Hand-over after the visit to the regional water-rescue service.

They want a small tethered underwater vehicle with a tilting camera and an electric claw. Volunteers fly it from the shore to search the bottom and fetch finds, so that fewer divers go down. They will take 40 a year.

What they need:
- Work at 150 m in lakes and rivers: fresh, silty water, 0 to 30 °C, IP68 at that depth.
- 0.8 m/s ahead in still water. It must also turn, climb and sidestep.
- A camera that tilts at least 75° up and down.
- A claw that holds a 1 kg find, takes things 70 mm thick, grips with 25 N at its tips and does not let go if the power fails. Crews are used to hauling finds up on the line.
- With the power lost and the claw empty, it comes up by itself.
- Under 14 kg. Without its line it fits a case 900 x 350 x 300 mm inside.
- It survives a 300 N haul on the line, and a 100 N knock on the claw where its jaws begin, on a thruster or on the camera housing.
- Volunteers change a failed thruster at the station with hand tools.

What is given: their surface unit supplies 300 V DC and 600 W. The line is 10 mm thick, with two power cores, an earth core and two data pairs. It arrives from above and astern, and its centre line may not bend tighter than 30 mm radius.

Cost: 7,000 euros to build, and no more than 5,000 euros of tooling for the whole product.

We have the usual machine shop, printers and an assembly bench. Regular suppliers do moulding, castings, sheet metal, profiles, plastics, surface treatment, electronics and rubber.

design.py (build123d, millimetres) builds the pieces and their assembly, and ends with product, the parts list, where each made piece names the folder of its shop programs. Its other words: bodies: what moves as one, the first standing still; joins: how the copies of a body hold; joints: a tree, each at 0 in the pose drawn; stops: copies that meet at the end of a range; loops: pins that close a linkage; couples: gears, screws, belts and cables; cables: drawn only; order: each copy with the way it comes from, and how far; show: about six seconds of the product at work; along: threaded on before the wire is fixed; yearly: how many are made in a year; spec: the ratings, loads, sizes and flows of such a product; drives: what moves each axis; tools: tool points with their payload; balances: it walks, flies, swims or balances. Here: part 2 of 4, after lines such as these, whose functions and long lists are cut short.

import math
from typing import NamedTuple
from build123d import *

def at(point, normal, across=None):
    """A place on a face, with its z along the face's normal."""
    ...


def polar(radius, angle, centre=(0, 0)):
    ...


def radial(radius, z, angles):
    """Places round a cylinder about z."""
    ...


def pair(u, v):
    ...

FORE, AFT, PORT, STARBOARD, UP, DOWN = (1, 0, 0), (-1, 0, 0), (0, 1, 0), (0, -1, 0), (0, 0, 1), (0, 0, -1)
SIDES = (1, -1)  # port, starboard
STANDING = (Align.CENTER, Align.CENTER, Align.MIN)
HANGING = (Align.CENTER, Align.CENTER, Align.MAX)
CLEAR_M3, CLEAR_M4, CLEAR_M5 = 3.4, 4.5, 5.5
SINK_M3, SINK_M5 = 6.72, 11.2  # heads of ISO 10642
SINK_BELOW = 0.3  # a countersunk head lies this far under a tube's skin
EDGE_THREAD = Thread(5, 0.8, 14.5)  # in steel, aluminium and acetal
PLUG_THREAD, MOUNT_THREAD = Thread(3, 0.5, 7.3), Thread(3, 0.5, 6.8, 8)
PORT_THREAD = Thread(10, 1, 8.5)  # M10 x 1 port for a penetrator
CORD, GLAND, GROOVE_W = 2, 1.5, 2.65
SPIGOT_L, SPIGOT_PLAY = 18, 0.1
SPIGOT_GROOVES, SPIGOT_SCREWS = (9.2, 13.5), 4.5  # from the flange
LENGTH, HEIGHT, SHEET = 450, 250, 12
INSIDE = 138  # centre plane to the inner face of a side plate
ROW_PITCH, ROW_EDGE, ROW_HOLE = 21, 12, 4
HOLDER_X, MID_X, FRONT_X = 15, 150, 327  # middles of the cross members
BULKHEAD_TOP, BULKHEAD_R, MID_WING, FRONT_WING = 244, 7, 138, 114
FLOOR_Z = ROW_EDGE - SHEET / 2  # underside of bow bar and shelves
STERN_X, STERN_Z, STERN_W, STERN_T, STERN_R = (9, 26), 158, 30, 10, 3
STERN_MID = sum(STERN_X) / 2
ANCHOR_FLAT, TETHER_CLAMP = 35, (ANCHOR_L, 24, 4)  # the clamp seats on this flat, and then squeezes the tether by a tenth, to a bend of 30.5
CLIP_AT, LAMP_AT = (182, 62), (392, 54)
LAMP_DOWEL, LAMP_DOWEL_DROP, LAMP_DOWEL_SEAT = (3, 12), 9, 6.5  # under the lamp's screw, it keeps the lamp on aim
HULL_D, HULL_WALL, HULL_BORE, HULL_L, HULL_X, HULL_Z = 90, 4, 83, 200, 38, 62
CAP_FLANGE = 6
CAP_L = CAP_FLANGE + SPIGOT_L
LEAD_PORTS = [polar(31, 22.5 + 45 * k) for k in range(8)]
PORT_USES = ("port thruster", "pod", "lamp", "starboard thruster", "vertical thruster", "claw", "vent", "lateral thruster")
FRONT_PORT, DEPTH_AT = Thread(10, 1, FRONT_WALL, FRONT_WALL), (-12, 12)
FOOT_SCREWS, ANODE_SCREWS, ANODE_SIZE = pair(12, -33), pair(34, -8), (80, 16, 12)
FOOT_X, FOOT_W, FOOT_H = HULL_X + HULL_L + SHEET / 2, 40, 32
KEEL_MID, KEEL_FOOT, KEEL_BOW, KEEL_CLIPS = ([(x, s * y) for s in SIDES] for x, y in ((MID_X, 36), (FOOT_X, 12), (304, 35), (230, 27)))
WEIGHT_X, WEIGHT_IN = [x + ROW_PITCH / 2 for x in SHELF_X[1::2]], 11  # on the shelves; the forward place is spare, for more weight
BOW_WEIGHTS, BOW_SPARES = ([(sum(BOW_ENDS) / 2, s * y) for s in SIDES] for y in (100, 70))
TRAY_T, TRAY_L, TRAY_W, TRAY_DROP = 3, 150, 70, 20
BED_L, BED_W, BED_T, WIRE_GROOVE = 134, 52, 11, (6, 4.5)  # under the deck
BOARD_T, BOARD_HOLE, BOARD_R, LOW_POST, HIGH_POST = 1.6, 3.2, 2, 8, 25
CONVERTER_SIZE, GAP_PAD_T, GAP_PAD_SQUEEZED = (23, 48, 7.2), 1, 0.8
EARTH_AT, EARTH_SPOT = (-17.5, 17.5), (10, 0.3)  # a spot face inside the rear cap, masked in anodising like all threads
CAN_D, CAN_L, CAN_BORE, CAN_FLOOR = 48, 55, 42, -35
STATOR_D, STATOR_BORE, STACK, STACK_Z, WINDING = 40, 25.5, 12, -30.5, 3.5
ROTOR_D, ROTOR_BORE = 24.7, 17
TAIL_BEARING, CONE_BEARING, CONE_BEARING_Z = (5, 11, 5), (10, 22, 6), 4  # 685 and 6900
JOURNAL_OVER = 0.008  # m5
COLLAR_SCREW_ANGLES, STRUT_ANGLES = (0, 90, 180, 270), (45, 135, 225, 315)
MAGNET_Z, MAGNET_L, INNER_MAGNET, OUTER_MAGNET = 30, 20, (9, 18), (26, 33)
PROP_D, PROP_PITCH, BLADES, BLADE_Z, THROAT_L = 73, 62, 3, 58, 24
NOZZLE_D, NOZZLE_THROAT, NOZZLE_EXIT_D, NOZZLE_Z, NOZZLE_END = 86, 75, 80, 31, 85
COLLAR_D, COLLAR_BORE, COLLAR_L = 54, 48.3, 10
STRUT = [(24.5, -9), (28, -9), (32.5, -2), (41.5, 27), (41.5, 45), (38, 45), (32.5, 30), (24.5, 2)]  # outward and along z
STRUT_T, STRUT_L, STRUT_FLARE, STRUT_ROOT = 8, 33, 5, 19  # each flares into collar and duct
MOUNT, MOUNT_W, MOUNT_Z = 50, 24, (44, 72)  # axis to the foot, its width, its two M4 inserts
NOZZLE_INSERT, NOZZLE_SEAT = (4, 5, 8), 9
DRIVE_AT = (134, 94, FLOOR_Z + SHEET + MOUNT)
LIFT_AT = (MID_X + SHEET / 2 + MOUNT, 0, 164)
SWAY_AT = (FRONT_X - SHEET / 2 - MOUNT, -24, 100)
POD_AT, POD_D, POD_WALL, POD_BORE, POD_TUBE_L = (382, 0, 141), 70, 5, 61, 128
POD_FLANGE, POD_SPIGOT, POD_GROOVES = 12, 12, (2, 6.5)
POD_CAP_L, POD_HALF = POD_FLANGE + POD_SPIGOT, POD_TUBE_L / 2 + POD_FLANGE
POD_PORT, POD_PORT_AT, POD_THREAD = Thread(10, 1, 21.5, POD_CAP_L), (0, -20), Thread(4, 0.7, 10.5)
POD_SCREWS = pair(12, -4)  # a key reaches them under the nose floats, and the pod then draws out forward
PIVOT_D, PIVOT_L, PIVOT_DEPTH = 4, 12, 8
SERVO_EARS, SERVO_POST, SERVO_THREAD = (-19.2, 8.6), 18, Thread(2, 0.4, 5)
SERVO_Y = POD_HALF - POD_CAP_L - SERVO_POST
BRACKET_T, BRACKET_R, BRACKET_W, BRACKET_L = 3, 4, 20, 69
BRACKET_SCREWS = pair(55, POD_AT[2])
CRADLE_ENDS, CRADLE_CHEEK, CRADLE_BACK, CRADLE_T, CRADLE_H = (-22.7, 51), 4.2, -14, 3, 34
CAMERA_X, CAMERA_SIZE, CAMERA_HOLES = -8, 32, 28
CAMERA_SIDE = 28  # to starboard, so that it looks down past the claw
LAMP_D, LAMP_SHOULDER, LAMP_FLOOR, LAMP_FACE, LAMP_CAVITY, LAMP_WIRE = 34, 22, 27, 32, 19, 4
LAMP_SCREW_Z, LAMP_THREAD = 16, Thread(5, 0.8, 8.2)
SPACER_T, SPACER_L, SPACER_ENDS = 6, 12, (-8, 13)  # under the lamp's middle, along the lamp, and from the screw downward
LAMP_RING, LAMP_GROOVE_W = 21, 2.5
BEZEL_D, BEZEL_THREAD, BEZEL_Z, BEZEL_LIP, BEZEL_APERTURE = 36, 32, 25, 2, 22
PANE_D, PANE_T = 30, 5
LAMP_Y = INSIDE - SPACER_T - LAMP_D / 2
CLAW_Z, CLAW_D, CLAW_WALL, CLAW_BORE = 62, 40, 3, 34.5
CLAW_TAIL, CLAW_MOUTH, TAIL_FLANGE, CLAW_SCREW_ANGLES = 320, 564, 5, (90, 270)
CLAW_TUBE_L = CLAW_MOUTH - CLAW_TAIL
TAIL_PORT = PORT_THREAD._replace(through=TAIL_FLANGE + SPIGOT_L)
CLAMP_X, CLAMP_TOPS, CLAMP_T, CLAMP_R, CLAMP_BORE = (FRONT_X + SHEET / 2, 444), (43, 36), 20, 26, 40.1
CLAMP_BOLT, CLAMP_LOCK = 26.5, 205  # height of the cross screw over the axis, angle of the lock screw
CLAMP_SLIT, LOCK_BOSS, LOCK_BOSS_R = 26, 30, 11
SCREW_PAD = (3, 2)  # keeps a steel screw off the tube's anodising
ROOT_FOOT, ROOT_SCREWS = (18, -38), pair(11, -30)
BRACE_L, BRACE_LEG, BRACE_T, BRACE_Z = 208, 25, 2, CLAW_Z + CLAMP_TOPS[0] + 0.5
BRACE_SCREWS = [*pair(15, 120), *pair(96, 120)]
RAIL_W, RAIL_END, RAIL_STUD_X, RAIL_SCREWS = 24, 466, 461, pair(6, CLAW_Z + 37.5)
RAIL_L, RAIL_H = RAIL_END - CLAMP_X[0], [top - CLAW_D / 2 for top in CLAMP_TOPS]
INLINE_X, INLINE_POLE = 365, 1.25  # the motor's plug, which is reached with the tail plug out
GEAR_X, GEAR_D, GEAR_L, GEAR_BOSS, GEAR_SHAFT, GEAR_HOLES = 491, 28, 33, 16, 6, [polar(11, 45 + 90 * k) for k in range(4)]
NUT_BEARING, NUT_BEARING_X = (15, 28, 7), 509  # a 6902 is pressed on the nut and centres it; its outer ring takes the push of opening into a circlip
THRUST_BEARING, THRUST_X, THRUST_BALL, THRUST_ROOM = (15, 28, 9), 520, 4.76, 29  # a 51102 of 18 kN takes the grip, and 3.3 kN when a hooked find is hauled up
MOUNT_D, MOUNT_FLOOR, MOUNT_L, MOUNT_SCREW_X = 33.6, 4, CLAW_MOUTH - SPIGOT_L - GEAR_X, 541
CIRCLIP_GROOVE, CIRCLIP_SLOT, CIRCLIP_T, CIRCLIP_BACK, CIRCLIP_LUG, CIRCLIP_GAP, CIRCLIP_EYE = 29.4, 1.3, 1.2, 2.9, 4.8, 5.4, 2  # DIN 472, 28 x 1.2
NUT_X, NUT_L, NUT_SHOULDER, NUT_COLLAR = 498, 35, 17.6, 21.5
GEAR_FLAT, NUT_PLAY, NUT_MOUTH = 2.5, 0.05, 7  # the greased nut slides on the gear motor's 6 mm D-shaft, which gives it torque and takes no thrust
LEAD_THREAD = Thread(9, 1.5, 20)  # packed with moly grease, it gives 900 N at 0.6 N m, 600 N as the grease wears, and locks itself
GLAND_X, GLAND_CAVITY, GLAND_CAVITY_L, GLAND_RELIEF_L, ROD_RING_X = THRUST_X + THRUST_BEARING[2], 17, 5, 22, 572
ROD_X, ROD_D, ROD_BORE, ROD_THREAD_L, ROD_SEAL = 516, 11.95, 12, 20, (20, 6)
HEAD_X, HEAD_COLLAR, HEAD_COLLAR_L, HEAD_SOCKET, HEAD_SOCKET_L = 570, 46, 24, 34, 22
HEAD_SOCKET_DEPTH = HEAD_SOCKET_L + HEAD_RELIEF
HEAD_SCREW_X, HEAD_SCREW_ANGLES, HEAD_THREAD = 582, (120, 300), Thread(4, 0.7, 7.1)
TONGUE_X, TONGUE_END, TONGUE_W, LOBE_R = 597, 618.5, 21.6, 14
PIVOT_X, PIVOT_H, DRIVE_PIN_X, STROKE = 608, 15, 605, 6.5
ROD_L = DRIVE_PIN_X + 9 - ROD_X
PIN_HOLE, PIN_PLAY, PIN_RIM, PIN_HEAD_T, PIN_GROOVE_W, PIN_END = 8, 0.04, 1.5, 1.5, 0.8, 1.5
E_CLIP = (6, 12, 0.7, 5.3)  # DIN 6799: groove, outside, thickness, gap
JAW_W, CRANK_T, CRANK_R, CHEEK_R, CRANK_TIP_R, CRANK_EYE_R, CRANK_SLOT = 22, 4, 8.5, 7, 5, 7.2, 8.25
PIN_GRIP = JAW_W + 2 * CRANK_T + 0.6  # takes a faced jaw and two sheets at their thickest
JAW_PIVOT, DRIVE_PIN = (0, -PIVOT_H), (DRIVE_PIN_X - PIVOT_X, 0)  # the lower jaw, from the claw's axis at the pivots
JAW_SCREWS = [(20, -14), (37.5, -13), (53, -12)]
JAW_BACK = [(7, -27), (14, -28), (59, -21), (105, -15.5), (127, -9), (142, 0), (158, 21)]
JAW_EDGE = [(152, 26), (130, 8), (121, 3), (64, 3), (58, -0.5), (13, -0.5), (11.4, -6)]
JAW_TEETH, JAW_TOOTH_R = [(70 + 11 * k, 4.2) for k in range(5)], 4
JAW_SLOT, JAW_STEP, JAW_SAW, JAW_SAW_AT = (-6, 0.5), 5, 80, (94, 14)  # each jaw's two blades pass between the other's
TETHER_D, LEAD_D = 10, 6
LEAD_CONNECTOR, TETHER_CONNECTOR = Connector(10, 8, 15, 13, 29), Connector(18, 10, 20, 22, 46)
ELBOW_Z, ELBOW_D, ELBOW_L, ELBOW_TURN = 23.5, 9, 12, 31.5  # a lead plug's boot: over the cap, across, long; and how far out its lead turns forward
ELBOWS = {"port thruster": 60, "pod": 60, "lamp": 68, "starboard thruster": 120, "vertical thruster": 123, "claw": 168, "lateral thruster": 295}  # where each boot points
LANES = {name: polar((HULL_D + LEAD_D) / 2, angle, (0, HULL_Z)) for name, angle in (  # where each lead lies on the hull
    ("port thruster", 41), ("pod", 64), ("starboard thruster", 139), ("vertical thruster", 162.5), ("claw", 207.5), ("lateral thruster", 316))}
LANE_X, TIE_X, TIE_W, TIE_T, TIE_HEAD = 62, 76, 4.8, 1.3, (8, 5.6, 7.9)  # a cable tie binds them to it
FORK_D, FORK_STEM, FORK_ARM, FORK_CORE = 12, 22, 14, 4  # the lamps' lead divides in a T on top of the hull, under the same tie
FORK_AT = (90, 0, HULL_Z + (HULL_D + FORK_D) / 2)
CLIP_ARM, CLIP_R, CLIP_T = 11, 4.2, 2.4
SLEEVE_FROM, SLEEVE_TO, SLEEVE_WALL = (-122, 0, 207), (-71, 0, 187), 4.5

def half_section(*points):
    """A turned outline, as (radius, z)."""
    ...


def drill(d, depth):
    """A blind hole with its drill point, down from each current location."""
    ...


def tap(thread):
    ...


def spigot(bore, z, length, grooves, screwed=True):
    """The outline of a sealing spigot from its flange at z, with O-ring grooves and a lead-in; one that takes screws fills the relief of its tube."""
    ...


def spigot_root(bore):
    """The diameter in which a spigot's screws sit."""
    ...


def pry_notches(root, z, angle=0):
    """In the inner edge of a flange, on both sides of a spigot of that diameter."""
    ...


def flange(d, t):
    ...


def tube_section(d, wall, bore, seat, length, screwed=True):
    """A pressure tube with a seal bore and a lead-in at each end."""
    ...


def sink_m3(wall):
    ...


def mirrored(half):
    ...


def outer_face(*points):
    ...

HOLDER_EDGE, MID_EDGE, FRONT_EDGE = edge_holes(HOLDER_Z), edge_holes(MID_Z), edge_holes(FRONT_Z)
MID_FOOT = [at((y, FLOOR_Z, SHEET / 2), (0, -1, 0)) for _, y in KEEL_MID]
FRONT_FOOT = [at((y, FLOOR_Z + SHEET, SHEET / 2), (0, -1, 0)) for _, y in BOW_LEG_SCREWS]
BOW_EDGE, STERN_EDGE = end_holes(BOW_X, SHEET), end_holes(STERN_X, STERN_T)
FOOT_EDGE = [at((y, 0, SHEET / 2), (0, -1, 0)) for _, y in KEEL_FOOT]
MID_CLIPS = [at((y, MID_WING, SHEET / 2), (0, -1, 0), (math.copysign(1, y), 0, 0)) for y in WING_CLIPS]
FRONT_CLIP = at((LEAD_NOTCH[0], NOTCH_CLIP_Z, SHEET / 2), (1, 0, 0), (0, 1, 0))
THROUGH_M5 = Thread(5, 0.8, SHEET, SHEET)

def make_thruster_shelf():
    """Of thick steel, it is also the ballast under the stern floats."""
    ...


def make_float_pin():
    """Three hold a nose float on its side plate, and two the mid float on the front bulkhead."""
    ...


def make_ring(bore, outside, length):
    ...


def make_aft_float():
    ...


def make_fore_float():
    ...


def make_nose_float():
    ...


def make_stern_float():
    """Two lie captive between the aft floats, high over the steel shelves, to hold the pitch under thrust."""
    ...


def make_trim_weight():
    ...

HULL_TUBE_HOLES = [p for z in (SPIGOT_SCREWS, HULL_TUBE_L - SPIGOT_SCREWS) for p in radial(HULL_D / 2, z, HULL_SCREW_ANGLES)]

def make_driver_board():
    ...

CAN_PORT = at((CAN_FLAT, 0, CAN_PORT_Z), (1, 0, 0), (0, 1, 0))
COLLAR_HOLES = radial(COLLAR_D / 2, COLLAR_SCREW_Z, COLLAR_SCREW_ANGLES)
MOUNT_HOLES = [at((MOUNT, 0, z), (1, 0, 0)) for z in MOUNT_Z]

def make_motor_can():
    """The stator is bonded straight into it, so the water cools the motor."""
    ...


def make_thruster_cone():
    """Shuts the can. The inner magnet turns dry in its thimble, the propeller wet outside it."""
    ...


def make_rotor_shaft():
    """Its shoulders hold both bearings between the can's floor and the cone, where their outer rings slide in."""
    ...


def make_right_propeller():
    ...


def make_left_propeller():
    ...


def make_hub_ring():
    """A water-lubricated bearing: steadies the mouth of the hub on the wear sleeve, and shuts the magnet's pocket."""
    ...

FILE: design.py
def make_nozzle():
    """Four deep struts carry the motor. 100 N sideways, or 20 g, stress them to 9 MPa across the layers, flares included."""
    outer, throat = NOZZLE_D / 2, NOZZLE_THROAT / 2
    with BuildPart() as strut:
        with BuildSketch(Plane.XZ):
            Polygon(*STRUT, align=None)
        extrude(amount=STRUT_ROOT / 2, both=True)
        with BuildSketch(Plane.YZ):  # its waist
            with Locations(*pair((STRUT_T + STRUT_L) / 2, STRUT_L / 2)):
                RectangleRounded(STRUT_L, STRUT_L, STRUT_FLARE)
        extrude(amount=outer, mode=Mode.SUBTRACT)
    with BuildPart() as nozzle:
        with BuildSketch(Plane.XZ):  # a foil section with a round inlet lip
            with BuildLine():
                Polyline((outer - 3.5, NOZZLE_Z + 1.5), (throat, BLADE_Z - THROAT_L / 2), (throat, BLADE_Z + THROAT_L / 2), (throat + 0.5, NOZZLE_END), (NOZZLE_EXIT_D / 2, NOZZLE_END))
                ThreePointArc((NOZZLE_EXIT_D / 2, NOZZLE_END), (outer - 0.3, NOZZLE_Z + 26), (outer - 0.3, NOZZLE_Z + 1.5))
                ThreePointArc((outer - 0.3, NOZZLE_Z + 1.5), (outer - 1.9, NOZZLE_Z), (outer - 3.5, NOZZLE_Z + 1.5))
            make_face()
        revolve(axis=Axis.Z)
        revolve(half_section((COLLAR_BORE / 2, -COLLAR_L), (COLLAR_D / 2, -COLLAR_L), (COLLAR_D / 2, 0), (COLLAR_BORE / 2, 0)), Axis.Z)
        with Locations(*(Rot(0, 0, a) for a in STRUT_ANGLES)):
            add(strut.part)
        with BuildSketch(Plane.YZ.offset(MOUNT)):  # foot
            with Locations((0, NOZZLE_END)):
                Rectangle(MOUNT_W, NOZZLE_END - NOZZLE_Z - 5, align=(Align.CENTER, Align.MAX))
        extrude(amount=throat - MOUNT + 1.2)
        with Locations(*MOUNT_HOLES):
            drill(NOZZLE_INSERT[1], NOZZLE_SEAT)
        with Locations(*COLLAR_HOLES):
            Hole(CLEAR_M3 / 2, 4)
    return nozzle.part


# Camera pod
def make_pod_tube():
    with BuildPart() as tube:
        revolve(tube_section(POD_D, POD_WALL, POD_BORE, POD_SPIGOT, POD_TUBE_L, screwed=False), Axis.Z)
    return tube.part


SERVO_HOLES = [(0, -ear) for ear in SERVO_EARS]


def make_pod_cap():
    """Serves at both ends: one carries the servo and the lead, the other the pivot pin and the vent plug."""
    with BuildPart() as cap:
        revolve(half_section(*flange(POD_D, POD_FLANGE), *spigot(POD_BORE, POD_FLANGE, POD_SPIGOT, POD_GROOVES, screwed=False), (0, POD_CAP_L)), Axis.Z)
        with Locations(*outer_face(POD_PORT_AT)):
            tap(POD_PORT)
        with Locations(*outer_face(*POD_SCREWS)):
            tap(POD_THREAD)
        with Locations((0, 0, POD_CAP_L)):
            drill(PIVOT_D - 0.1, PIVOT_DEPTH)
            with Locations(*SERVO_HOLES):
                tap(SERVO_THREAD)
        pry_notches(POD_BORE, POD_FLANGE)
    return cap.part


POD_STAND = POD_AT[0] - FRONT_X - SHEET / 2


def make_pod_bracket():
    with BuildPart() as bracket:
        with BuildSketch(Plane.XZ) as channel:
            Rectangle(2 * (POD_HALF + BRACKET_T), BRACKET_L, align=(Align.CENTER, Align.MIN))
            with Locations((0, BRACKET_T)):
                Rectangle(2 * POD_HALF, BRACKET_L, align=(Align.CENTER, Align.MIN), mode=Mode.SUBTRACT)
            fillet(channel.vertices().group_by(Axis.Y)[1], BRACKET_R)
            fillet(channel.vertices().group_by(Axis.Y)[0], BRACKET_R + BRACKET_T)
        extrude(amount=BRACKET_W / 2, both=True)
        fillet(bracket.edges().filter_by(Axis.X).group_by(Axis.Z)[-1], 5)
        with Locations(*((u, 0) for u, _ in BRACKET_SCREWS)):
            Hole(CLEAR_M5 / 2)
        with Locations(*(at((0, v, POD_STAND + u), FORE) for u, v in POD_SCREWS)):
            Hole(CLEAR_M4 / 2)
    return bracket.part


def make_cradle():
    """Tilts about z, with the camera looking along x."""
    driven, idle = CRADLE_ENDS[0], CRADLE_ENDS[1] - CRADLE_CHEEK
    with BuildPart() as cradle:
        with BuildSketch(Plane.XY.offset(driven), Plane.XY.offset(idle)):
            with Locations((CRADLE_BACK, 0)):
                Trapezoid(CRADLE_H - 10, -CRADLE_BACK, 65, rotation=-90, align=(Align.CENTER, Align.MIN))
            Circle(6)
        extrude(amount=CRADLE_CHEEK)
        with BuildSketch(Plane.YZ.offset(CRADLE_BACK)):
            with Locations((0, sum(CRADLE_ENDS) / 2)):
                RectangleRounded(CRADLE_H, CRADLE_ENDS[1] - driven, 2)
            with Locations((0, CAMERA_SIDE)):  # for the camera's plug
                Circle(7, mode=Mode.SUBTRACT)
        extrude(amount=CRADLE_T)
        with Locations(Plane.YZ.offset(CAMERA_X) * Pos(0, CAMERA_SIDE)):
            with GridLocations(CAMERA_HOLES, CAMERA_HOLES, 2, 2):
                Cylinder(2.4, CAMERA_X - CRADLE_BACK, align=HANGING)
                Hole(1.9 / 2)
        with Locations((0, 0, driven)):  # socket for the servo's 21-tooth spline, and its screw
            Hole(4.75 / 2, 2.5)
            Hole(2.3 / 2, 5)
        with Locations((0, 0, idle)):  # the floor of the bush's seat keeps the pivot pin from working out of its cap
            Cylinder(4.2, 2, align=HANGING)
            Cylinder(5.6 / 2, CRADLE_CHEEK, align=STANDING, mode=Mode.SUBTRACT)
            Hole(3 / 2, 3)  # the key reaches the servo's screw through here
    return cradle.part


# Lamp
LAMP_SEAT = at((LAMP_D / 2, 0, LAMP_SCREW_Z), (1, 0, 0))
SPACER_SCREW, SPACER_DOWEL = (at((x, 0, SPACER_L / 2), (0, -1, 0)) for x in (0, LAMP_DOWEL_DROP))
BEZEL_L = LAMP_FACE + PANE_T + BEZEL_LIP - BEZEL_Z


def make_lamp_body():
    thread = BEZEL_THREAD / 2
    with BuildPart() as body:
        revolve(half_section(*flange(LAMP_D, LAMP_SHOULDER), (thread - 0.8, LAMP_SHOULDER), (thread - 0.8, LAMP_SHOULDER + 2), (thread, LAMP_SHOULDER + 2), (thread, LAMP_FACE - 0.8),
                             (thread - 0.8, LAMP_FACE), (LAMP_CAVITY / 2, LAMP_FACE), (LAMP_CAVITY / 2, LAMP_FLOOR), (0, LAMP_FLOOR)), Axis.Z)
        with BuildSketch(Plane.XY.offset(LAMP_FACE)):  # face seal under the pane
            Circle(LAMP_RING / 2 + LAMP_GROOVE_W)
            Circle(LAMP_RING / 2, mode=Mode.SUBTRACT)
        extrude(amount=-GLAND, mode=Mode.SUBTRACT)
        Hole(LAMP_WIRE / 2)
        with Locations(*outer_face((0, 0))):
            tap(PORT_THREAD)
        with Locations(LAMP_SEAT):
            tap(LAMP_THREAD)
    return body.part


def make_lamp_bezel():
    r, thread, seat, lip = BEZEL_D / 2, BEZEL_THREAD / 2, PANE_D / 2 + 0.2, BEZEL_L - BEZEL_LIP
    with BuildPart() as bezel:
        revolve(half_section((thread, 0), (r, 0), (r, BEZEL_L - 1), (r - 1, BEZEL_L), (BEZEL_APERTURE / 2 + 1, BEZEL_L), (BEZEL_APERTURE / 2, BEZEL_L - 1), (BEZEL_APERTURE / 2, lip),
                             (seat, lip), (seat, lip - 3), (thread + 0.2, lip - 3), (thread + 0.2, lip - 6), (thread, lip - 6)), Axis.Z)
    return bezel.part


def make_lamp_pane():
    with BuildPart() as pane:
        Cylinder(PANE_D / 2, PANE_T, align=STANDING)
    return pane.part


def make_lamp_spacer():
    """A saddle: its hollow keys the lamp, and its dowel keys it to the side plate."""
    with BuildPart() as spacer:
        with BuildSketch():
            with Locations((SPACER_ENDS[0], 0)):
                Rectangle(SPACER_ENDS[1] - SPACER_ENDS[0], SPACER_T + 4, align=Align.MIN)
            with Locations((0, SPACER_T + LAMP_D / 2)):
                Circle(LAMP_D / 2, mode=Mode.SUBTRACT)
        extrude(amount=SPACER_L)
        with Locations(SPACER_SCREW):
            Hole(CLEAR_M5 / 2)
        with Locations(SPACER_DOWEL):
            drill(LAMP_DOWEL[0] - 0.1, LAMP_DOWEL[1] / 2)
    return spacer.part


# Claw
CLAMP_CROSS = [at((s * CLAMP_R, CLAMP_BOLT, CLAMP_T / 2), (s, 0, 0)) for s in SIDES]
CLAMP_LOCK_AT = radial(LOCK_BOSS, CLAMP_T / 2, [CLAMP_LOCK])[0]
BRACE_HOLES = [at((BRACE_T, y, z - BRACE_Z), FORE) for y, z in BRACE_SCREWS]
RAIL_CROSS = [(x + CLAMP_T / 2 - CLAMP_X[0], CLAMP_BOLT - CLAW_D / 2) for x in CLAMP_X]
RAIL_EDGE = [at((0, z - CLAW_Z - CLAW_D / 2, RAIL_W / 2 + y), AFT) for y, z in RAIL_SCREWS]
RAIL_STUD = at((RAIL_STUD_X - CLAMP_X[0], RAIL_H[1], RAIL_W / 2), (0, 1, 0))
CLAW_TUBE_HOLES = [p for z in (SPIGOT_SCREWS, CLAW_TUBE_L - SPIGOT_SCREWS) for p in radial(CLAW_D / 2, z, CLAW_SCREW_ANGLES)]
TAIL_HOLES = radial(spigot_root(CLAW_BORE) / 2, TAIL_FLANGE + SPIGOT_SCREWS, CLAW_SCREW_ANGLES)
GLAND_L = HEAD_X + HEAD_SOCKET_L - GLAND_X
GLAND_TUBE_HOLES = radial(spigot_root(CLAW_BORE) / 2, CLAW_MOUTH - SPIGOT_SCREWS - GLAND_X, CLAW_SCREW_ANGLES)
GLAND_MOUNT_HOLES = radial(THRUST_ROOM / 2, MOUNT_SCREW_X - GLAND_X, CLAW_SCREW_ANGLES)
GLAND_HEAD_HOLES = radial(HEAD_SOCKET / 2, HEAD_SCREW_X - GLAND_X, HEAD_SCREW_ANGLES)
MOUNT_SIDE_HOLES = radial(MOUNT_D / 2, MOUNT_SCREW_X - GEAR_X, CLAW_SCREW_ANGLES)
HEAD_HOLES = radial(HEAD_COLLAR / 2, HEAD_SCREW_X - HEAD_X, HEAD_SCREW_ANGLES)
ROD_CROSS = radial(ROD_D / 2, DRIVE_PIN_X - ROD_X, [0])[0]
CRANK_ANGLE = math.degrees(math.atan2(PIVOT_H, DRIVE_PIN[0]))


def lever(hub, hub_r, end, end_r):
    """An arm from a round hub to a smaller round end."""
    reach, heading = math.dist(hub, end), math.degrees(math.atan2(end[1] - hub[1], end[0] - hub[0]))
    flare = math.degrees(math.acos((hub_r - end_r) / reach))
    with BuildSketch() as arm:
        with Locations(hub):
            Circle(hub_r)
        with Locations(end):
            Circle(end_r)
        Polygon(polar(hub_r, heading - flare, hub), polar(end_r, heading - flare, end), polar(end_r, heading + flare, end), polar(hub_r, heading + flare, hub), align=None)
    return arm.sketch


def make_claw_rail():
    with BuildPart() as rail:
        with BuildSketch() as outline:
            Polygon((0, 0), (RAIL_L, 0), (RAIL_L, RAIL_H[1]), (2 * CLAMP_T, RAIL_H[1]), (CLAMP_T, RAIL_H[0]), (0, RAIL_H[0]), align=None)
            fillet(outline.vertices().sort_by_distance((2 * CLAMP_T, RAIL_H[1]))[0], BULKHEAD_R)
            fillet(outline.vertices().group_by(Axis.X)[-1], 2)
        extrude(amount=RAIL_W)
        with Locations(*RAIL_CROSS):
            Hole(CLEAR_M5 / 2)
        with Locations(*RAIL_EDGE):
            tap(EDGE_THREAD)
        with Locations(RAIL_STUD):
            Hole(4 / 2)
    return rail.part


def slit_collar(lower, top):
    """On that lower outline, with two ears that straddle the rail and close on the tube before they meet it."""
    with BuildPart() as collar:
        with BuildSketch() as outline:
            add(lower)
            Rectangle(2 * CLAMP_R, top, align=(Align.CENTER, Align.MIN))
            fillet(outline.vertices().group_by(Axis.Y)[-1], 4)
            Circle(CLAMP_BORE / 2, mode=Mode.SUBTRACT)
            Rectangle(CLAMP_SLIT, top, align=(Align.CENTER, Align.MIN), mode=Mode.SUBTRACT)
        extrude(amount=CLAMP_T)
        with Locations(CLAMP_CROSS[0]):
            Hole(CLEAR_M5 / 2)
    return collar.part


def make_claw_clamp():
    with BuildPart() as clamp:
        add(slit_collar(lever((0, 0), CLAMP_R, polar(LOCK_BOSS - LOCK_BOSS_R, CLAMP_LOCK), LOCK_BOSS_R), CLAMP_TOPS[1]))
        with Locations(CLAMP_LOCK_AT):
            Hole(THROUGH_M5.d / 2, LOCK_BOSS - CLAW_D / 2 + 2)
    return clamp.part


def make_root_clamp():
    """Its foot is screwed to the front bulkhead, far from the rail's screws, so that the claw can't pry them."""
    with BuildSketch() as lower:
        Polygon(*mirrored([ROOT_FOOT, (CLAMP_R, -12), (CLAMP_R, 0)]), align=None)
        fillet(lower.vertices().group_by(Axis.Y)[0], 4)
    with BuildPart() as clamp:
        add(slit_collar(lower.sketch, CLAMP_TOPS[0]))
        with Locations(*outer_face(*ROOT_SCREWS)):
            tap(EDGE_THREAD)
    return clamp.part


def make_claw_brace():
    with BuildPart() as brace:
        with BuildSketch(Plane.XZ):
            Rectangle(BRACE_LEG, BRACE_T, align=Align.MIN)
            Rectangle(BRACE_T, BRACE_LEG, align=Align.MIN)
        extrude(amount=BRACE_L / 2, both=True)
        with Locations(*BRACE_HOLES):
            Hole(CLEAR_M5 / 2)
    return brace.part


def make_claw_tube():
    with BuildPart() as tube:
        revolve(tube_section(CLAW_D, CLAW_WALL, CLAW_BORE, SPIGOT_L, CLAW_TUBE_L), Axis.Z)
        with Locations(*CLAW_TUBE_HOLES):
            sink_m3(CLAW_WALL)
    return tube.part


def make_tail_plug():
    with BuildPart() as plug:
        revolve(half_section(*flange(CLAW_D, TAIL_FLANGE), *spigot(CLAW_BORE, TAIL_FLANGE, SPIGOT_L, SPIGOT_GROOVES), (0, TAIL_PORT.through)), Axis.Z)
        with Locations(*outer_face((0, 0))):
            tap(TAIL_PORT)
        with Locations(*TAIL_HOLES):
            tap(PLUG_THREAD)
        pry_notches(spigot_root(CLAW_BORE), TAIL_FLANGE)
    return plug.part


def make_rod_gland():
    """Shuts the tube's mouth, guides and seals the rod, and takes the jaws' pull from the bearing."""
    rim, ring, rod = CLAW_MOUTH - GLAND_X, ROD_RING_X - GLAND_X, ROD_BORE / 2
    pilot, head = THRUST_ROOM / 2 - 0.02, HEAD_SOCKET / 2 - 0.03
    seal = [(r, rim - z) for r, z in spigot(CLAW_BORE, 0, SPIGOT_L, SPIGOT_GROOVES)]
    with BuildPart() as gland:
        revolve(half_section((GLAND_CAVITY / 2, 0), (pilot - 0.4, 0), (pilot, 0.4), (pilot, rim - SPIGOT_L), *reversed(seal), (CLAW_D / 2, rim), (CLAW_D / 2, HEAD_X - GLAND_X),
                             (head, HEAD_X - GLAND_X), (head, GLAND_L - 0.8), (head - 0.8, GLAND_L), (ROD_SEAL[0] / 2 + 0.4, GLAND_L), (ROD_SEAL[0] / 2, GLAND_L - 1),
                             (ROD_SEAL[0] / 2, GLAND_L - ROD_SEAL[1]), (rod, GLAND_L - ROD_SEAL[1]), (rod, ring + GROOVE_W), (rod + GLAND, ring + GROOVE_W), (rod + GLAND, ring), (rod, ring),
                             (rod, GLAND_RELIEF_L + 1), (rod + 0.5, GLAND_RELIEF_L), (rod + 0.5, GLAND_CAVITY_L), (GLAND_CAVITY / 2, GLAND_CAVITY_L)), Axis.Z)
        with Locations(*GLAND_TUBE_HOLES):
            tap(PLUG_THREAD)
        with Locations(*GLAND_MOUNT_HOLES):
            tap(MOUNT_THREAD)
        with Locations(*GLAND_HEAD_HOLES):
            tap(HEAD_THREAD)
    return gland.part


def make_motor_mount():
    r, room, seat, clip = MOUNT_D / 2, THRUST_ROOM / 2, NUT_BEARING[1] / 2, NUT_BEARING_X - GEAR_X
    step = clip + NUT_BEARING[2]
    with BuildPart() as mount:
        revolve(half_section((GEAR_BOSS / 2 + 0.05, 0), (r - 0.8, 0), (r, 0.8), (r, MOUNT_L), (room + 0.5, MOUNT_L), (room, MOUNT_L - 0.8), (room, step + 1.5), (seat, step), (seat, clip),
                             (CIRCLIP_GROOVE / 2, clip), (CIRCLIP_GROOVE / 2, clip - CIRCLIP_SLOT), (seat, clip - CIRCLIP_SLOT),
                             (seat, MOUNT_FLOOR), (GEAR_BOSS / 2 + 0.05, MOUNT_FLOOR)), Axis.Z)
        with Locations(*GEAR_HOLES):
            Hole(CLEAR_M3 / 2)
        with Locations(*MOUNT_SIDE_HOLES):
            sink_m3(3)
    return mount.part


def make_drive_nut():
    """Its collar lies between the two bearings, which are pressed on against it. Its tail turns free between the circlip's lugs."""
    tail, tight = NUT_BEARING[0] / 2 - 0.05, (NUT_BEARING[0] + JOURNAL_OVER) / 2
    journal, thrust = NUT_BEARING_X - NUT_X, THRUST_X - NUT_X
    shoulder = journal + NUT_BEARING[2]
    with BuildPart() as nut:
        revolve(half_section((0, 0), (tail - 0.5, 0), (tail, 0.5), (tail, journal - 0.5), (tight, journal), (tight, shoulder), (NUT_SHOULDER / 2, shoulder), (NUT_SHOULDER / 2, shoulder + 1),
                             (NUT_COLLAR / 2, shoulder + 1), (NUT_COLLAR / 2, thrust), (tight, thrust), (tight, NUT_L - 0.5), (tight - 0.5, NUT_L), (0, NUT_L)), Axis.Z)
        with BuildSketch():
            Circle((GEAR_SHAFT + NUT_PLAY) / 2)
            with Locations((GEAR_FLAT + NUT_PLAY, 0)):
                Rectangle(GEAR_SHAFT, GEAR_SHAFT, align=(Align.MIN, Align.CENTER), mode=Mode.SUBTRACT)
        extrude(amount=NUT_L, mode=Mode.SUBTRACT)
        with Locations((0, 0, NUT_L)):
            tap(LEAD_THREAD)
        with Locations(*outer_face((0, 0))):  # lead-in
            drill(NUT_MOUTH, 0)
    return nut.part


def make_push_rod():
    """It goes in thread first, so that only its cone meets the seals."""
    r, thread = ROD_D / 2, LEAD_THREAD.d / 2
    with BuildPart() as rod:
        revolve(half_section((0, 0), (thread - 1.3, 0), (thread, 1.3), (thread, ROD_THREAD_L), (thread - 1.3, ROD_THREAD_L), (thread - 1.3, ROD_THREAD_L + 4), (thread, ROD_THREAD_L + 4),
                             (r, ROD_THREAD_L + 9), (r, ROD_L - 1), (r - 1, ROD_L), (0, ROD_L)), Axis.Z)
        with Locations(ROD_CROSS):
            Hole(PIN_HOLE / 2)
    return rod.part


def make_claw_head():
    """A collar with a flat tongue: the jaws turn on its two lobes, and its slot keys the rod and ends the stroke. It is of metal, for the pins' edge pressure."""
    collar, pivot, r = HEAD_COLLAR / 2, PIVOT_X - HEAD_X, PIVOT_H + LOBE_R
    with BuildPart() as head:
        revolve(half_section((HEAD_SOCKET / 2 + 0.5, 0), (collar - 1.5, 0), (collar, 1.5), (collar, HEAD_COLLAR_L), (r, HEAD_COLLAR_L + 7), (r, pivot + LOBE_R), (ROD_BORE / 2 + 0.15, pivot + LOBE_R),
                             (ROD_BORE / 2 + 0.15, HEAD_SOCKET_DEPTH), (HEAD_SOCKET / 2, HEAD_SOCKET_DEPTH), (HEAD_SOCKET / 2, 0.5)), Axis.Z)
        with Locations(*((s * (TONGUE_W + r) / 2, 0, TONGUE_X - HEAD_X) for s in SIDES)):
            Box(r, 2 * r, r, align=STANDING, mode=Mode.SUBTRACT)
        with BuildSketch(Plane.YZ):
            Rectangle(2 * r + 2, pivot, align=(Align.CENTER, Align.MIN))
            Rectangle(2 * PIVOT_H, TONGUE_END - HEAD_X, align=(Align.CENTER, Align.MIN))
            with Locations(*pair(PIVOT_H, pivot)):
                Circle(LOBE_R)
                Circle(PIN_HOLE / 2, mode=Mode.SUBTRACT)
            with Locations((0, DRIVE_PIN_X + STROKE / 2 - HEAD_X)):
                SlotCenterToCenter(STROKE - 0.1, PIN_HOLE + 0.1, rotation=90, mode=Mode.SUBTRACT)
        extrude(amount=r + 1, both=True, mode=Mode.INTERSECT)
        with Locations(*HEAD_HOLES):
            Hole(CLEAR_M4 / 2, 7)
    return head.part


def make_jaw():
    """The lower jaw; the upper one is the same, turned over. Its two hooked blades mesh with the other's."""
    with BuildPart() as jaw:
        with BuildSketch() as outline:
            Polygon(*JAW_BACK, *JAW_EDGE, JAW_PIVOT, align=None)
            for corner, radius in zip((*JAW_BACK[3:], *JAW_EDGE[:4]), (80, 50, 25, 3.5, 3.5, 20, 10, 4)):
                fillet(outline.vertices().sort_by_distance(corner)[0], radius)
            with Locations(JAW_PIVOT):
                Circle(LOBE_R + 0.6, mode=Mode.SUBTRACT)
            with Locations(*JAW_TEETH):
                Circle(JAW_TOOTH_R, mode=Mode.SUBTRACT)
        extrude(amount=JAW_W / 2, both=True)
        for low, high in (JAW_SLOT, (JAW_STEP, JAW_W / 2)):
            with BuildSketch(Plane.XY.offset(low)):
                with Locations(JAW_SAW_AT):
                    Circle(JAW_SAW / 2)
                    Rectangle(JAW_SAW, JAW_SAW, align=(Align.MIN, Align.CENTER))
            extrude(amount=high - low, mode=Mode.SUBTRACT)
        with Locations(*JAW_SCREWS):
            Hole(CLEAR_M4 / 2)
    return jaw.part

def make_crank():
    slot = polar(PIVOT_H + 0.2, CRANK_ANGLE, JAW_PIVOT)
    with BuildPart() as crank:
        extrude(lever(JAW_PIVOT, CRANK_R, JAW_SCREWS[-1], CRANK_TIP_R), amount=CRANK_T, dir=UP)
        extrude(lever(JAW_PIVOT, CRANK_R, slot, CRANK_EYE_R), amount=CRANK_T, dir=UP)
        fillet(crank.edges().filter_by(Axis.Z).sort_by_distance((CRANK_R, CRANK_R - PIVOT_H, 0))[0], 4)
        with BuildSketch():
            with Locations(slot):
                SlotCenterToCenter(0.6, CRANK_SLOT, rotation=CRANK_ANGLE)
        extrude(amount=CRANK_T, mode=Mode.SUBTRACT)
        with Locations(JAW_PIVOT):
            Hole(PIN_HOLE / 2)
        with Locations(*JAW_SCREWS):
            Hole(CLEAR_M4 / 2)
    return crank.part


def make_cheek():
    with BuildPart() as cheek:
        extrude(lever(JAW_PIVOT, CHEEK_R, JAW_SCREWS[-1], CRANK_TIP_R), amount=CRANK_T, dir=UP)
        with Locations(JAW_PIVOT):
            Hole(PIN_HOLE / 2)
        with Locations(*JAW_SCREWS):
            Hole(4 / 2)
    return cheek.part


def make_jaw_pin():
    """Serves as both pivots and as the drive pin. A hooked find that is hauled up with 200 N bends a pivot to 120 MPa and the drive pin to 350."""
    r, head, root = (PIN_HOLE - PIN_PLAY) / 2, PIN_HOLE / 2 + PIN_RIM, E_CLIP[0] / 2
    groove, end = PIN_GRIP + PIN_GROOVE_W, PIN_GRIP + PIN_GROOVE_W + PIN_END
    with BuildPart() as pin:
        revolve(half_section((0, -PIN_HEAD_T), (head, -PIN_HEAD_T), (head, 0), (r, 0), (r, PIN_GRIP), (root, PIN_GRIP), (root, groove), (r, groove), (r, end - 0.5), (r - 0.5, end), (0, end)), Axis.Z)
    return pin.part


def make_screw_pad():
    with BuildPart() as pad:
        Cylinder(SCREW_PAD[0] / 2, SCREW_PAD[1], align=STANDING)
    return pad.part


# Standard parts and bought units
BUTTON_HEADS = {3: (5.7, 1.65, 2), 4: (7.6, 2.2, 2.5), 5: (9.5, 2.75, 3)}  # ISO 7380: diameter, height, key
WASHER_HOLE, WASHER_D, WASHER_T, WAVE_T = 4.3, 9, 0.8, 0.5  # M4: ISO 7089 and DIN 137
TAG_T, TAG_BARREL, TAG_NECK = 0.75, 3.3, 7
ENTRY_L, ENTRY_STUD, LONG_STUD = 18, 7, 20


def hexagon(flats, low, high, mode=Mode.ADD):
    add(Solid.extrude(Face(Wire.make_polygon([(*polar(flats / math.sqrt(3), 30 + 60 * k), low) for k in range(6)])), (0, 0, high - low)), mode=mode)


def make_button_screw(d, length):
    head, height, key = BUTTON_HEADS[d]
    with BuildPart() as screw:
        with BuildSketch(Plane.XZ):
            with BuildLine():
                Polyline((0.2 * head, height), (0, height), (0, -length), (0.38 * d, -length), (d / 2, 0.12 * d - length), (d / 2, 0), (head / 2, 0), (head / 2, 0.15 * height))
                RadiusArc((head / 2, 0.15 * height), (0.2 * head, height), -0.6 * head)
            make_face()
        revolve(axis=Axis.Z)
        hexagon(key, 0.4 * height, height, Mode.SUBTRACT)
    return screw.part


def make_countersunk_screw(d, length):
    with BuildPart() as screw:
        revolve(half_section((0, 0), (0, -length), (0.4 * d, -length), (d / 2, 0.1 * d - length), (d / 2, -0.62 * d), (1.12 * d, 0)), Axis.Z)
        hexagon(BUTTON_HEADS[d][2], -0.4 * d, 0, Mode.SUBTRACT)
    return screw.part


def make_cap_screw(d, length, head, height, key):
    with BuildPart() as screw:
        Cylinder(head / 2, height, align=STANDING)
        Cylinder(d / 2, length, align=HANGING)
        hexagon(key, 0.45 * height, height, Mode.SUBTRACT)
    return screw.part


def make_set_screw(d, length):
    with BuildPart() as screw:
        Cylinder(d / 2, length, align=HANGING)
        chamfer(screw.edges().sort_by(Axis.Z)[0], 0.12 * d)
        hexagon(d / 2, -d / 2, 0, Mode.SUBTRACT)
    return screw.part


def make_insert(d, outside, length):
    with BuildPart() as insert:
        Cylinder(outside / 2, length, align=HANGING)
        Hole(d / 2)
    return insert.part


def make_toothed_washer():
    with BuildPart() as washer:
        add(make_ring(WASHER_HOLE, 8, WASHER_T))
        with PolarLocations(4, 11):
            Box(2, 0.5, WASHER_T, align=STANDING, mode=Mode.SUBTRACT)
    return washer.part


def make_bond_washer():
    """Its teeth bite through the anodising of a countersink; they are left off."""
    rim, hole = 3, CLEAR_M3 / 2
    with BuildPart() as washer:
        revolve(half_section(*((r, r - SINK_M3 / 2 - drop) for r, drop in ((hole, SINK_BELOW), (rim, SINK_BELOW), (rim, 0), (hole, 0)))), Axis.Z)
    return washer.part


def make_anode():
    with BuildPart() as anode:
        with BuildSketch():
            SlotOverall(*ANODE_SIZE[:2])
        extrude(amount=ANODE_SIZE[2])
        with Locations(*((u, 0) for u, _ in ANODE_SCREWS)):
            Hole(CLEAR_M4 / 2)
    return anode.part


def make_block(length, width, height):
    with BuildPart() as block:
        Box(length, width, height, align=STANDING)
    return block.part


def make_lock_nut():
    with BuildPart() as nut:
        hexagon(8, 0, 4.7)
        Cylinder(3.7, 6.2, align=STANDING)
        Hole(5 / 2)
    return nut.part


def make_standoff(d, length, flats, stud):
    with BuildPart() as standoff:
        hexagon(flats, 0, length)
        Cylinder(d / 2, stud, align=HANGING)
        with Locations((0, 0, length)):
            Hole(d / 2, 7)
    return standoff.part


def make_o_ring(bore, cord):
    with BuildPart() as ring:
        Torus((bore + cord) / 2, cord / 2)
    return ring.part


def make_bush(bore, outside, length, rim, rim_t):
    with BuildPart() as bush:
        Cylinder(rim / 2, rim_t, align=STANDING)
        Cylinder(outside / 2, length - rim_t, align=HANGING)
        Hole(bore / 2 + 0.02)
    return bush.part


def make_bearing_rings(bore, outside, width):
    split = bore + 0.32 * (outside - bore)
    return make_ring(bore, split, width), make_ring(split + 0.1, outside, width)


def make_thrust_washer(bore, outside):
    height = THRUST_BEARING[2]
    with BuildPart() as washer:
        add(make_ring(bore, outside, (height - 0.55 * THRUST_BALL) / 2))
        with Locations((0, 0, height / 2 + 0.02 * THRUST_BALL - 0.02)):
            Torus(sum(THRUST_BEARING[:2]) / 4, 0.52 * THRUST_BALL, mode=Mode.SUBTRACT)
    return washer.part


def make_thrust_balls():
    race = sum(THRUST_BEARING[:2]) / 4
    with BuildPart() as balls:
        Cylinder(race + 0.58 * THRUST_BALL, 0.35 * THRUST_BALL)  # the cage
        Hole(race - 0.58 * THRUST_BALL)
        with PolarLocations(race, 12):
            Sphere(THRUST_BALL / 2)
    return balls.part


def make_clip(bore, outside, thickness, gap):
    with BuildPart() as clip:
        add(make_ring(bore, outside, thickness))
        Box(gap, outside, thickness, align=(Align.CENTER, Align.MAX, Align.MIN), mode=Mode.SUBTRACT)
    return clip.part


def make_bore_circlip():
    outer = CIRCLIP_GROOVE / 2
    with BuildPart() as clip:
        with BuildSketch():
            Circle(outer)
            with Locations((0, -0.2 * CIRCLIP_BACK)):  # the ring thins toward its lugs
                Circle(outer - 0.8 * CIRCLIP_BACK, mode=Mode.SUBTRACT)
            eyes = [polar(outer - CIRCLIP_LUG / 2, 270 + s * 23) for s in SIDES]
            with Locations(*eyes):
                Circle(CIRCLIP_LUG / 2 - 0.02)
                Circle(CIRCLIP_EYE / 2, mode=Mode.SUBTRACT)
            Rectangle(CIRCLIP_GAP, CIRCLIP_GROOVE, align=(Align.CENTER, Align.MAX), mode=Mode.SUBTRACT)
        extrude(amount=CIRCLIP_T)
    return clip.part


def make_penetrator(d, stud, flats, length, cable):
    """A cable gland, or with no cable a plug, that seals on a face O-ring. It turns freely on its cable until its nut, drawn as one with it, is drawn up."""
    with BuildPart() as body:
        hexagon(flats, 0, 0.4 * flats)
        Cylinder(0.42 * flats, length, align=STANDING)
        chamfer(body.edges().group_by(Axis.Z)[-1], 1)
        add(make_ring(d + 0.8, d + 4.8, 1.15), mode=Mode.SUBTRACT)
        Cylinder(d / 2, stud, align=HANGING)
        if cable:
            Hole(cable / 2 + 0.1)
    return body.part


def make_socket(connector, d, stud, flats):
    with BuildPart() as socket:
        add(make_penetrator(d, stud, flats, connector.start, 0))
        Cylinder(connector.thread / 2, connector.end, align=STANDING)
    return socket.part


def make_plug(connector, lead):
    """Moulded on its lead. Its long locking sleeve turns on the body, and is drawn as one with it."""
    thread, start, end, d, length = connector
    with BuildPart() as plug:
        revolve(half_section((thread / 2, start), (d / 2, start), (d / 2, length - 5), (lead / 2 + 1, length), (lead / 2 + 0.1, length), (lead / 2 + 0.1, end + 4), (0, end + 4), (0, end), (thread / 2, end)), Axis.Z)
    return plug.part


def make_elbow_plug():
    """Its lead leaves along x, and so stays inside the frame. Its locking sleeve turns on the body, and is drawn as one with it."""
    thread, start, end, d, length = LEAD_CONNECTOR
    with BuildPart() as plug:
        revolve(half_section((thread / 2, start), (d / 2, start), (d / 2, length - 1.5), (d / 2 - 1.5, length), (0, length), (0, end), (thread / 2, end)), Axis.Z)
        with Locations(at((ELBOW_L, 0, ELBOW_Z), FORE)):
            Cylinder(ELBOW_D / 2, ELBOW_L, align=HANGING)
            Hole(LEAD_D / 2 + 0.1, ELBOW_L)
    return plug.part


def make_lamp_fork():
    """One lead comes in from aft, and one leaves to each side."""
    with BuildPart() as fork:
        Sphere(FORK_D / 2 - 0.1)
        for way, length, d in ((AFT, FORK_STEM, FORK_D), (PORT, FORK_ARM, FORK_D - 2), (STARBOARD, FORK_ARM, FORK_D - 2)):
            with Locations(at(Vector(way) * length, way)):
                Cylinder(d / 2, length - 1, align=HANGING)
                Hole(LEAD_D / 2, length - FORK_CORE)
    return fork.part


def make_lead_tie():
    """Drawn tight round the hull, the leads and the lamp fork, with its head underneath."""
    with BuildSketch() as bundle:
        with Locations((0, HULL_Z)):
            Circle(HULL_D / 2)
        with Locations(*LANES.values()):
            Circle(LEAD_D / 2)
        with Locations(FORK_AT[1:]):
            Circle(FORK_D / 2)
        make_hull()
    with BuildPart() as tie:
        with BuildSketch():
            offset(bundle.sketch, TIE_T)
            add(bundle.sketch, mode=Mode.SUBTRACT)
        extrude(amount=TIE_W / 2, both=True)
        with Locations((0, HULL_Z - HULL_D / 2 - 0.3)):
            Box(*TIE_HEAD, align=(Align.CENTER, Align.MAX, Align.CENTER))
    return tie.part


def make_inline_plug():
    """The mated pair, with its two wires along z."""
    with BuildPart() as plug:
        Box(9, 6, 22)
        with Locations(*pair(INLINE_POLE, 0)):
            Hole(0.8)
    return plug.part


def make_ring_terminal():
    """The wire leaves along x."""
    with BuildPart() as tag:
        with BuildSketch():
            Circle(4)
            Rectangle(TAG_NECK, 2.8, align=(Align.MIN, Align.CENTER))
            Circle(WASHER_HOLE / 2, mode=Mode.SUBTRACT)
        extrude(amount=TAG_T)
        with Locations(Plane.YZ.offset(TAG_NECK - 0.8) * Pos(0, TAG_BARREL / 2)):  # barrel and sleeve
            add(make_ring(TAG_BARREL - 2 * TAG_T, TAG_BARREL, 4.8))
            add(Pos(0, 0, 0.8) * make_ring(TAG_BARREL - 0.2, 4.3, 10))
    return tag.part


def make_stator():
    with BuildPart() as stator:
        add(make_ring(STATOR_BORE, STATOR_D, STACK))
        with Locations((0, 0, -WINDING)):
            add(make_ring(STATOR_BORE + 1, STATOR_D - 3, STACK + 2 * WINDING))
        with PolarLocations(STATOR_BORE / 2, 12):  # slot mouths
            Box(2, 1.5, STACK, align=STANDING, mode=Mode.SUBTRACT)
    return stator.part


def make_gearbox():
    with BuildPart() as box:
        Cylinder(GEAR_D / 2, GEAR_L, align=HANGING)
        chamfer(box.edges().filter_by(GeomType.CIRCLE), 0.4)
        Cylinder(GEAR_BOSS / 2, 2, align=STANDING)
        with Locations(*GEAR_HOLES):
            Hole(3 / 2, 5)
        Hole(GEAR_SHAFT / 2 + 0.1, 5)
    return box.part


def make_gear_motor():
    with BuildPart() as motor:
        with Locations((0, 0, -GEAR_L)):
            Cylinder(27.7 / 2, 38, align=HANGING)
            Cylinder(4.4, 40, align=HANGING)
            with Locations(*pair(9, 0)):  # terminals
                Box(0.5, 2.5, 44, align=HANGING)
    return motor.part


def make_gear_shaft():
    with BuildPart() as shaft:
        with Locations((0, 0, -5)):
            Cylinder(GEAR_SHAFT / 2, 21, align=STANDING)
        with Locations((GEAR_FLAT + GEAR_SHAFT / 2, 0, 4)):
            Box(GEAR_SHAFT, GEAR_SHAFT, 12, align=STANDING, mode=Mode.SUBTRACT)
    return shaft.part


def make_rod_seal():
    with BuildPart() as seal:
        revolve(half_section(*((ROD_BORE / 2 + r, z) for r, z in ((2, 2.7), (1.2, 5), (0.4, 5), (-0.1, 4.1), (0.2, 0), (3.8, 0), (4.05, 4.1), (3.6, 5), (2.8, 5)))), Axis.Z)
    return seal.part


def make_servo_case():
    with BuildPart() as case:
        with Locations((sum(SERVO_EARS) / 2, 0, -15.9)):
            Box(22.8, 12.2, 22.7, align=STANDING)
        with Locations((sum(SERVO_EARS) / 2, 0)):
            Box(32.3, 12.2, 2.5, align=STANDING)
        Cylinder(5.8, 10.8, align=STANDING)
        with Locations((-6.6, 0)):
            Cylinder(2.8, 10.8, align=STANDING)
        with Locations(*((x, 0) for x in SERVO_EARS)):
            Hole(1.05)
        with Locations((0, 0, 10.8)):
            Hole(2.6, 2)
    return case.part


def make_servo_output():
    with BuildPart() as output:
        with Locations((0, 0, 13.8)):
            Cylinder(2.4, 5, align=HANGING)
            Hole(1, 4.5)
    return output.part


def make_camera():
    with BuildPart() as camera:
        Box(CAMERA_SIZE, CAMERA_SIZE, BOARD_T, align=STANDING)
        with GridLocations(CAMERA_HOLES, CAMERA_HOLES, 2, 2):
            Hole(1.2)
        Box(17, 17, 7, align=STANDING)  # lens holder
        revolve(half_section((0, 0), (7, 0), (7, 14), (6, 14), (6, 20), (7.5, 20), (7.5, 27), (5.5, 27), (4, 25.5), (0, 26.5)), Axis.Z)
        Box(9, 4, 4, align=HANGING)  # socket
    return camera.part


def make_led_module():
    with BuildPart() as module:
        add(make_ring(LAMP_WIRE, LAMP_CAVITY - 1, BOARD_T))
        with PolarLocations(5.5, 3):
            Box(3.5, 3.5, 2.4, align=STANDING)
            Cylinder(1.4, 3.8, align=STANDING)
    return module.part


def make_converter():
    with BuildPart() as converter:
        Box(*CONVERTER_SIZE, align=HANGING)
    return converter.part


def make_dowel(d, length):
    with BuildPart() as pin:
        Cylinder(d / 2, length, align=STANDING)
        chamfer(pin.edges().filter_by(GeomType.CIRCLE), 0.1 * d)
    return pin.part


def make_p_clip():
    """The screw at the origin, the cable along y."""
    with BuildPart() as clip:
        with BuildSketch(Plane.XZ):
            with Locations((-CLIP_ARM, CLIP_R)):
                Circle(CLIP_R)
            with Locations((-CLIP_ARM, 0)):
                Rectangle(CLIP_ARM + 6, CLIP_T, align=Align.MIN)
            with Locations((-CLIP_ARM, CLIP_R)):
                Circle(LEAD_D / 2, mode=Mode.SUBTRACT)
        extrude(amount=6, both=True)
        Hole(CLEAR_M5 / 2)
    return clip.part


def make_tether_sleeve():
    """Binds the two legs of the tether's bight into an eye."""
    with BuildPart() as sleeve:
        with BuildSketch():
            SlotCenterToCenter(TETHER_D, TETHER_D + 2 * SLEEVE_WALL)
        extrude(amount=math.dist(SLEEVE_FROM, SLEEVE_TO))
        chamfer(sleeve.faces().filter_by(Plane.XY).edges(), 2.5)
        with BuildSketch():
            SlotCenterToCenter(TETHER_D, TETHER_D)
        extrude(amount=math.dist(SLEEVE_FROM, SLEEVE_TO), mode=Mode.SUBTRACT)
    return sleeve.part


# Where the units stand
def across(x, y=0, z=0):
    """A piece whose z points forward, and whose x points to port."""
    return at((x, y, z), FORE, PORT)


def lengthwise(y, x=0, z=0):
    """A piece whose x points forward, and whose z points to starboard."""
    return at((x, y, z), STARBOARD, FORE)


def outside(side, point):
    """On the outer face of a side plate."""
    return at((point[0], side * (INSIDE + SHEET), point[1]), (0, side, 0))


def on(place, z):
    return place * Pos(0, 0, z)


def ring_places(place, grooves):
    return [on(place, g + GROOVE_W / 2) for g in grooves]


FLIP = Rot(180, 0, 0)
THRUSTER_NAMES = ("port thruster", "starboard thruster", "vertical thruster", "lateral thruster")
THRUSTERS = [*(at((DRIVE_AT[0], s * DRIVE_AT[1], DRIVE_AT[2]), AFT, DOWN) for s in SIDES), at(LIFT_AT, UP, AFT), at(SWAY_AT, STARBOARD, FORE)]
CANS = [t * Rot(0, 0, a) for t, a in zip(THRUSTERS, (180, 180, 0, -90))]  # turned to where the lead comes from
MID, FRONT, HOLDER = (across(x - SHEET / 2) for x in (MID_X, FRONT_X, HOLDER_X))
SHELVES = [at((0, s * INSIDE, ROW_EDGE - s * SHEET / 2), (0, 0, s), FORE) for s in SIDES]
BOW, FOOT, ANCHOR = Pos(0, 0, FLOOR_Z), across(FOOT_X - SHEET / 2, 0, FLOOR_Z), lengthwise(0, STERN_MID, STERN_Z)
CLAMP_SEAT = across(STERN_MID + ANCHOR_FLAT, 0, STERN_Z)
INSERTS = [(member, place * hole) for member, place, holes in (
    ("Mid bulkhead-1", MID, [*MID_EDGE, *MID_FOOT, *MID_CLIPS]),
    ("Front bulkhead-1", FRONT, [*FRONT_EDGE, *FRONT_FOOT, FRONT_CLIP, *(Pos(*p, SHEET) for p in (*BRACKET_SCREWS, *BRACE_SCREWS))]),
    ("Float holder-1", HOLDER, HOLDER_EDGE),
    ("Bow bar-1", BOW, [*BOW_EDGE, *outer_face(*KEEL_BOW)]),
    ("Hull foot-1", FOOT, FOOT_EDGE),
) for hole in holes]
HULL = across(HULL_X, 0, HULL_Z)
HULL_SCREWS = [on(HULL, CAP_FLANGE) * p for p in HULL_TUBE_HOLES]
HULL_FRONT = at((HULL_X + HULL_L, 0, HULL_Z), AFT, STARBOARD)
TRAY = Pos(HULL_X + CAP_L, 0, HULL_Z - TRAY_DROP)
POD_CAPS = [at((POD_AT[0], s * POD_HALF, POD_AT[2]), (0, -s, 0), (s, 0, 0)) for s in SIDES]
POD = lengthwise(0, POD_AT[0], POD_AT[2])
SERVO = at((POD_AT[0], SERVO_Y, POD_AT[2]), STARBOARD, DOWN)
CAMERA = across(POD_AT[0] + CAMERA_X, -CAMERA_SIDE, POD_AT[2])
LAMPS = [at((LAMP_AT[0] - LAMP_SCREW_Z, s * LAMP_Y, LAMP_AT[1]), FORE, (0, s, 0)) for s in SIDES]
SPACERS = [at((LAMP_AT[0] + s * SPACER_L / 2, s * INSIDE, LAMP_AT[1]), (-s, 0, 0), DOWN) for s in SIDES]
CLIPS = [at((CLIP_AT[0], s * INSIDE, CLIP_AT[1]), (0, -s, 0), AFT) for s in SIDES] + [at((*p, FLOOR_Z), UP, (0, -s, 0)) for s, p in zip(SIDES, KEEL_CLIPS)]
BULKHEAD_CLIPS = [*(MID * p for p in MID_CLIPS), FRONT * FRONT_CLIP]
CLAW = across(0, 0, CLAW_Z)
CLAMPS = [on(CLAW, x) for x in CLAMP_X]
JAWS = [at((PIVOT_X, 0, CLAW_Z), (0, s, 0), FORE) for s in (-1, 1)]  # lower, upper; z points to the crank
PINS = [at((x, -PIN_GRIP / 2, CLAW_Z + z), PORT, FORE) for x, z in ((PIVOT_X, -PIVOT_H), (PIVOT_X, PIVOT_H), (DRIVE_PIN_X, 0))]
PADS = [on(CLAMPS[1] * CLAMP_LOCK_AT, CLAW_D / 2 - LOCK_BOSS), Pos(RAIL_STUD_X, 0, CLAW_Z + CLAW_D / 2)]
ENTRIES = [*(c * CAN_PORT for c in CANS), *(lamp * FLIP for lamp in LAMPS), on(CLAW, CLAW_TAIL - TAIL_FLANGE) * FLIP]
REAR = dict(zip(PORT_USES, (HULL * p for p in outer_face(*LEAD_PORTS))))
PLUGS = {name: REAR[name] * Rot(0, 0, -angle) for name, angle in ELBOWS.items()}
PORTS = {  # each copy that stands in an M10 port
    **{f"Penetrator-{n}": place for n, place in enumerate(ENTRIES, 1)},
    **{f"Lead socket-{n}": REAR[name] for n, name in enumerate(THRUSTER_NAMES, 1)},
    "Pod socket-1": REAR["pod"], "Lamp socket-1": REAR["lamp"], "Claw socket-1": REAR["claw"], "Vent plug-1": REAR["vent"],
    **dict(zip(("Pod penetrator-1", "Pod vent plug-1"), (cap * outer_face(POD_PORT_AT)[0] for cap in POD_CAPS))),
    "Depth sensor-1": HULL_FRONT * outer_face(DEPTH_AT)[0],
}
ANODE = HULL_FRONT * outer_face((0, ANODE_SCREWS[0][1]))[0]
ANODE_SEATS = [on(HULL_FRONT * p, ANODE_SIZE[2]) for p in outer_face(*ANODE_SCREWS)]
EARTH = HULL * Pos(*EARTH_AT, CAP_L - EARTH_SPOT[1])
PROBE_SIZE = (12, 10, 7)
PROBE = TRAY * Pos(BED_L - PROBE_SIZE[0], 0, -BED_T) * FLIP
CORES = [polar(1.9, a) for a in (60, 180, 300)]  # a motor's three wires, across the can's port
WEIGHTS = [*((WEIGHT_X[-1], s * (INSIDE - WEIGHT_IN)) for s in SIDES), *BOW_WEIGHTS]

if __name__ == "__main__":
    shelf, float_pin, trim_weight, stern_float = make_thruster_shelf(), make_float_pin(), make_trim_weight(), make_stern_float()
    aft_float, fore_float, nose_float = make_aft_float(), make_fore_float(), make_nose_float()
    can, cone, shaft, nozzle, hub_ring = make_motor_can(), make_thruster_cone(), make_rotor_shaft(), make_nozzle(), make_hub_ring()
    right_propeller, left_propeller = make_right_propeller(), make_left_propeller()
    driver_board, pod_cap = make_driver_board(), make_pod_cap()
    lamp_body, bezel, pane, lamp_spacer, lamp_dowel = make_lamp_body(), make_lamp_bezel(), make_lamp_pane(), make_lamp_spacer(), make_dowel(*LAMP_DOWEL)
    jaw, crank, cheek, jaw_pin, screw_pad = make_jaw(), make_crank(), make_cheek(), make_jaw_pin(), make_screw_pad()
    button = {size: make_button_screw(*size) for size in ((3, 6), (3, 8), (3, 12), (4, 8), (4, 10), (4, 12), (4, 14), (4, 20), (4, 30), (5, 10), (5, 12), (5, 14), (5, 20), (5, 22), (5, 25), (5, 35), (5, 60))}
    sunk = {size: make_countersunk_screw(*size) for size in ((3, 8), (5, 14))}
    o_ring = {bore: make_o_ring(bore, CORD) for bore in (ROD_BORE, LAMP_RING, *(b - 2 * GLAND for b in (HULL_BORE, CAN_BORE, POD_BORE, CLAW_BORE)))}
    entry, entry_ring = make_penetrator(10, ENTRY_STUD, 16, ENTRY_L, LEAD_D), make_o_ring(11, 1.5)
    stator, rotor = make_stator(), make_ring(ROTOR_BORE, ROTOR_D, STACK)
    inner_magnet, outer_magnet = make_ring(*INNER_MAGNET, MAGNET_L), make_ring(*OUTER_MAGNET, MAGNET_L)
    tail_rings, cone_rings, nut_rings = (make_bearing_rings(*b) for b in (TAIL_BEARING, CONE_BEARING, NUT_BEARING))
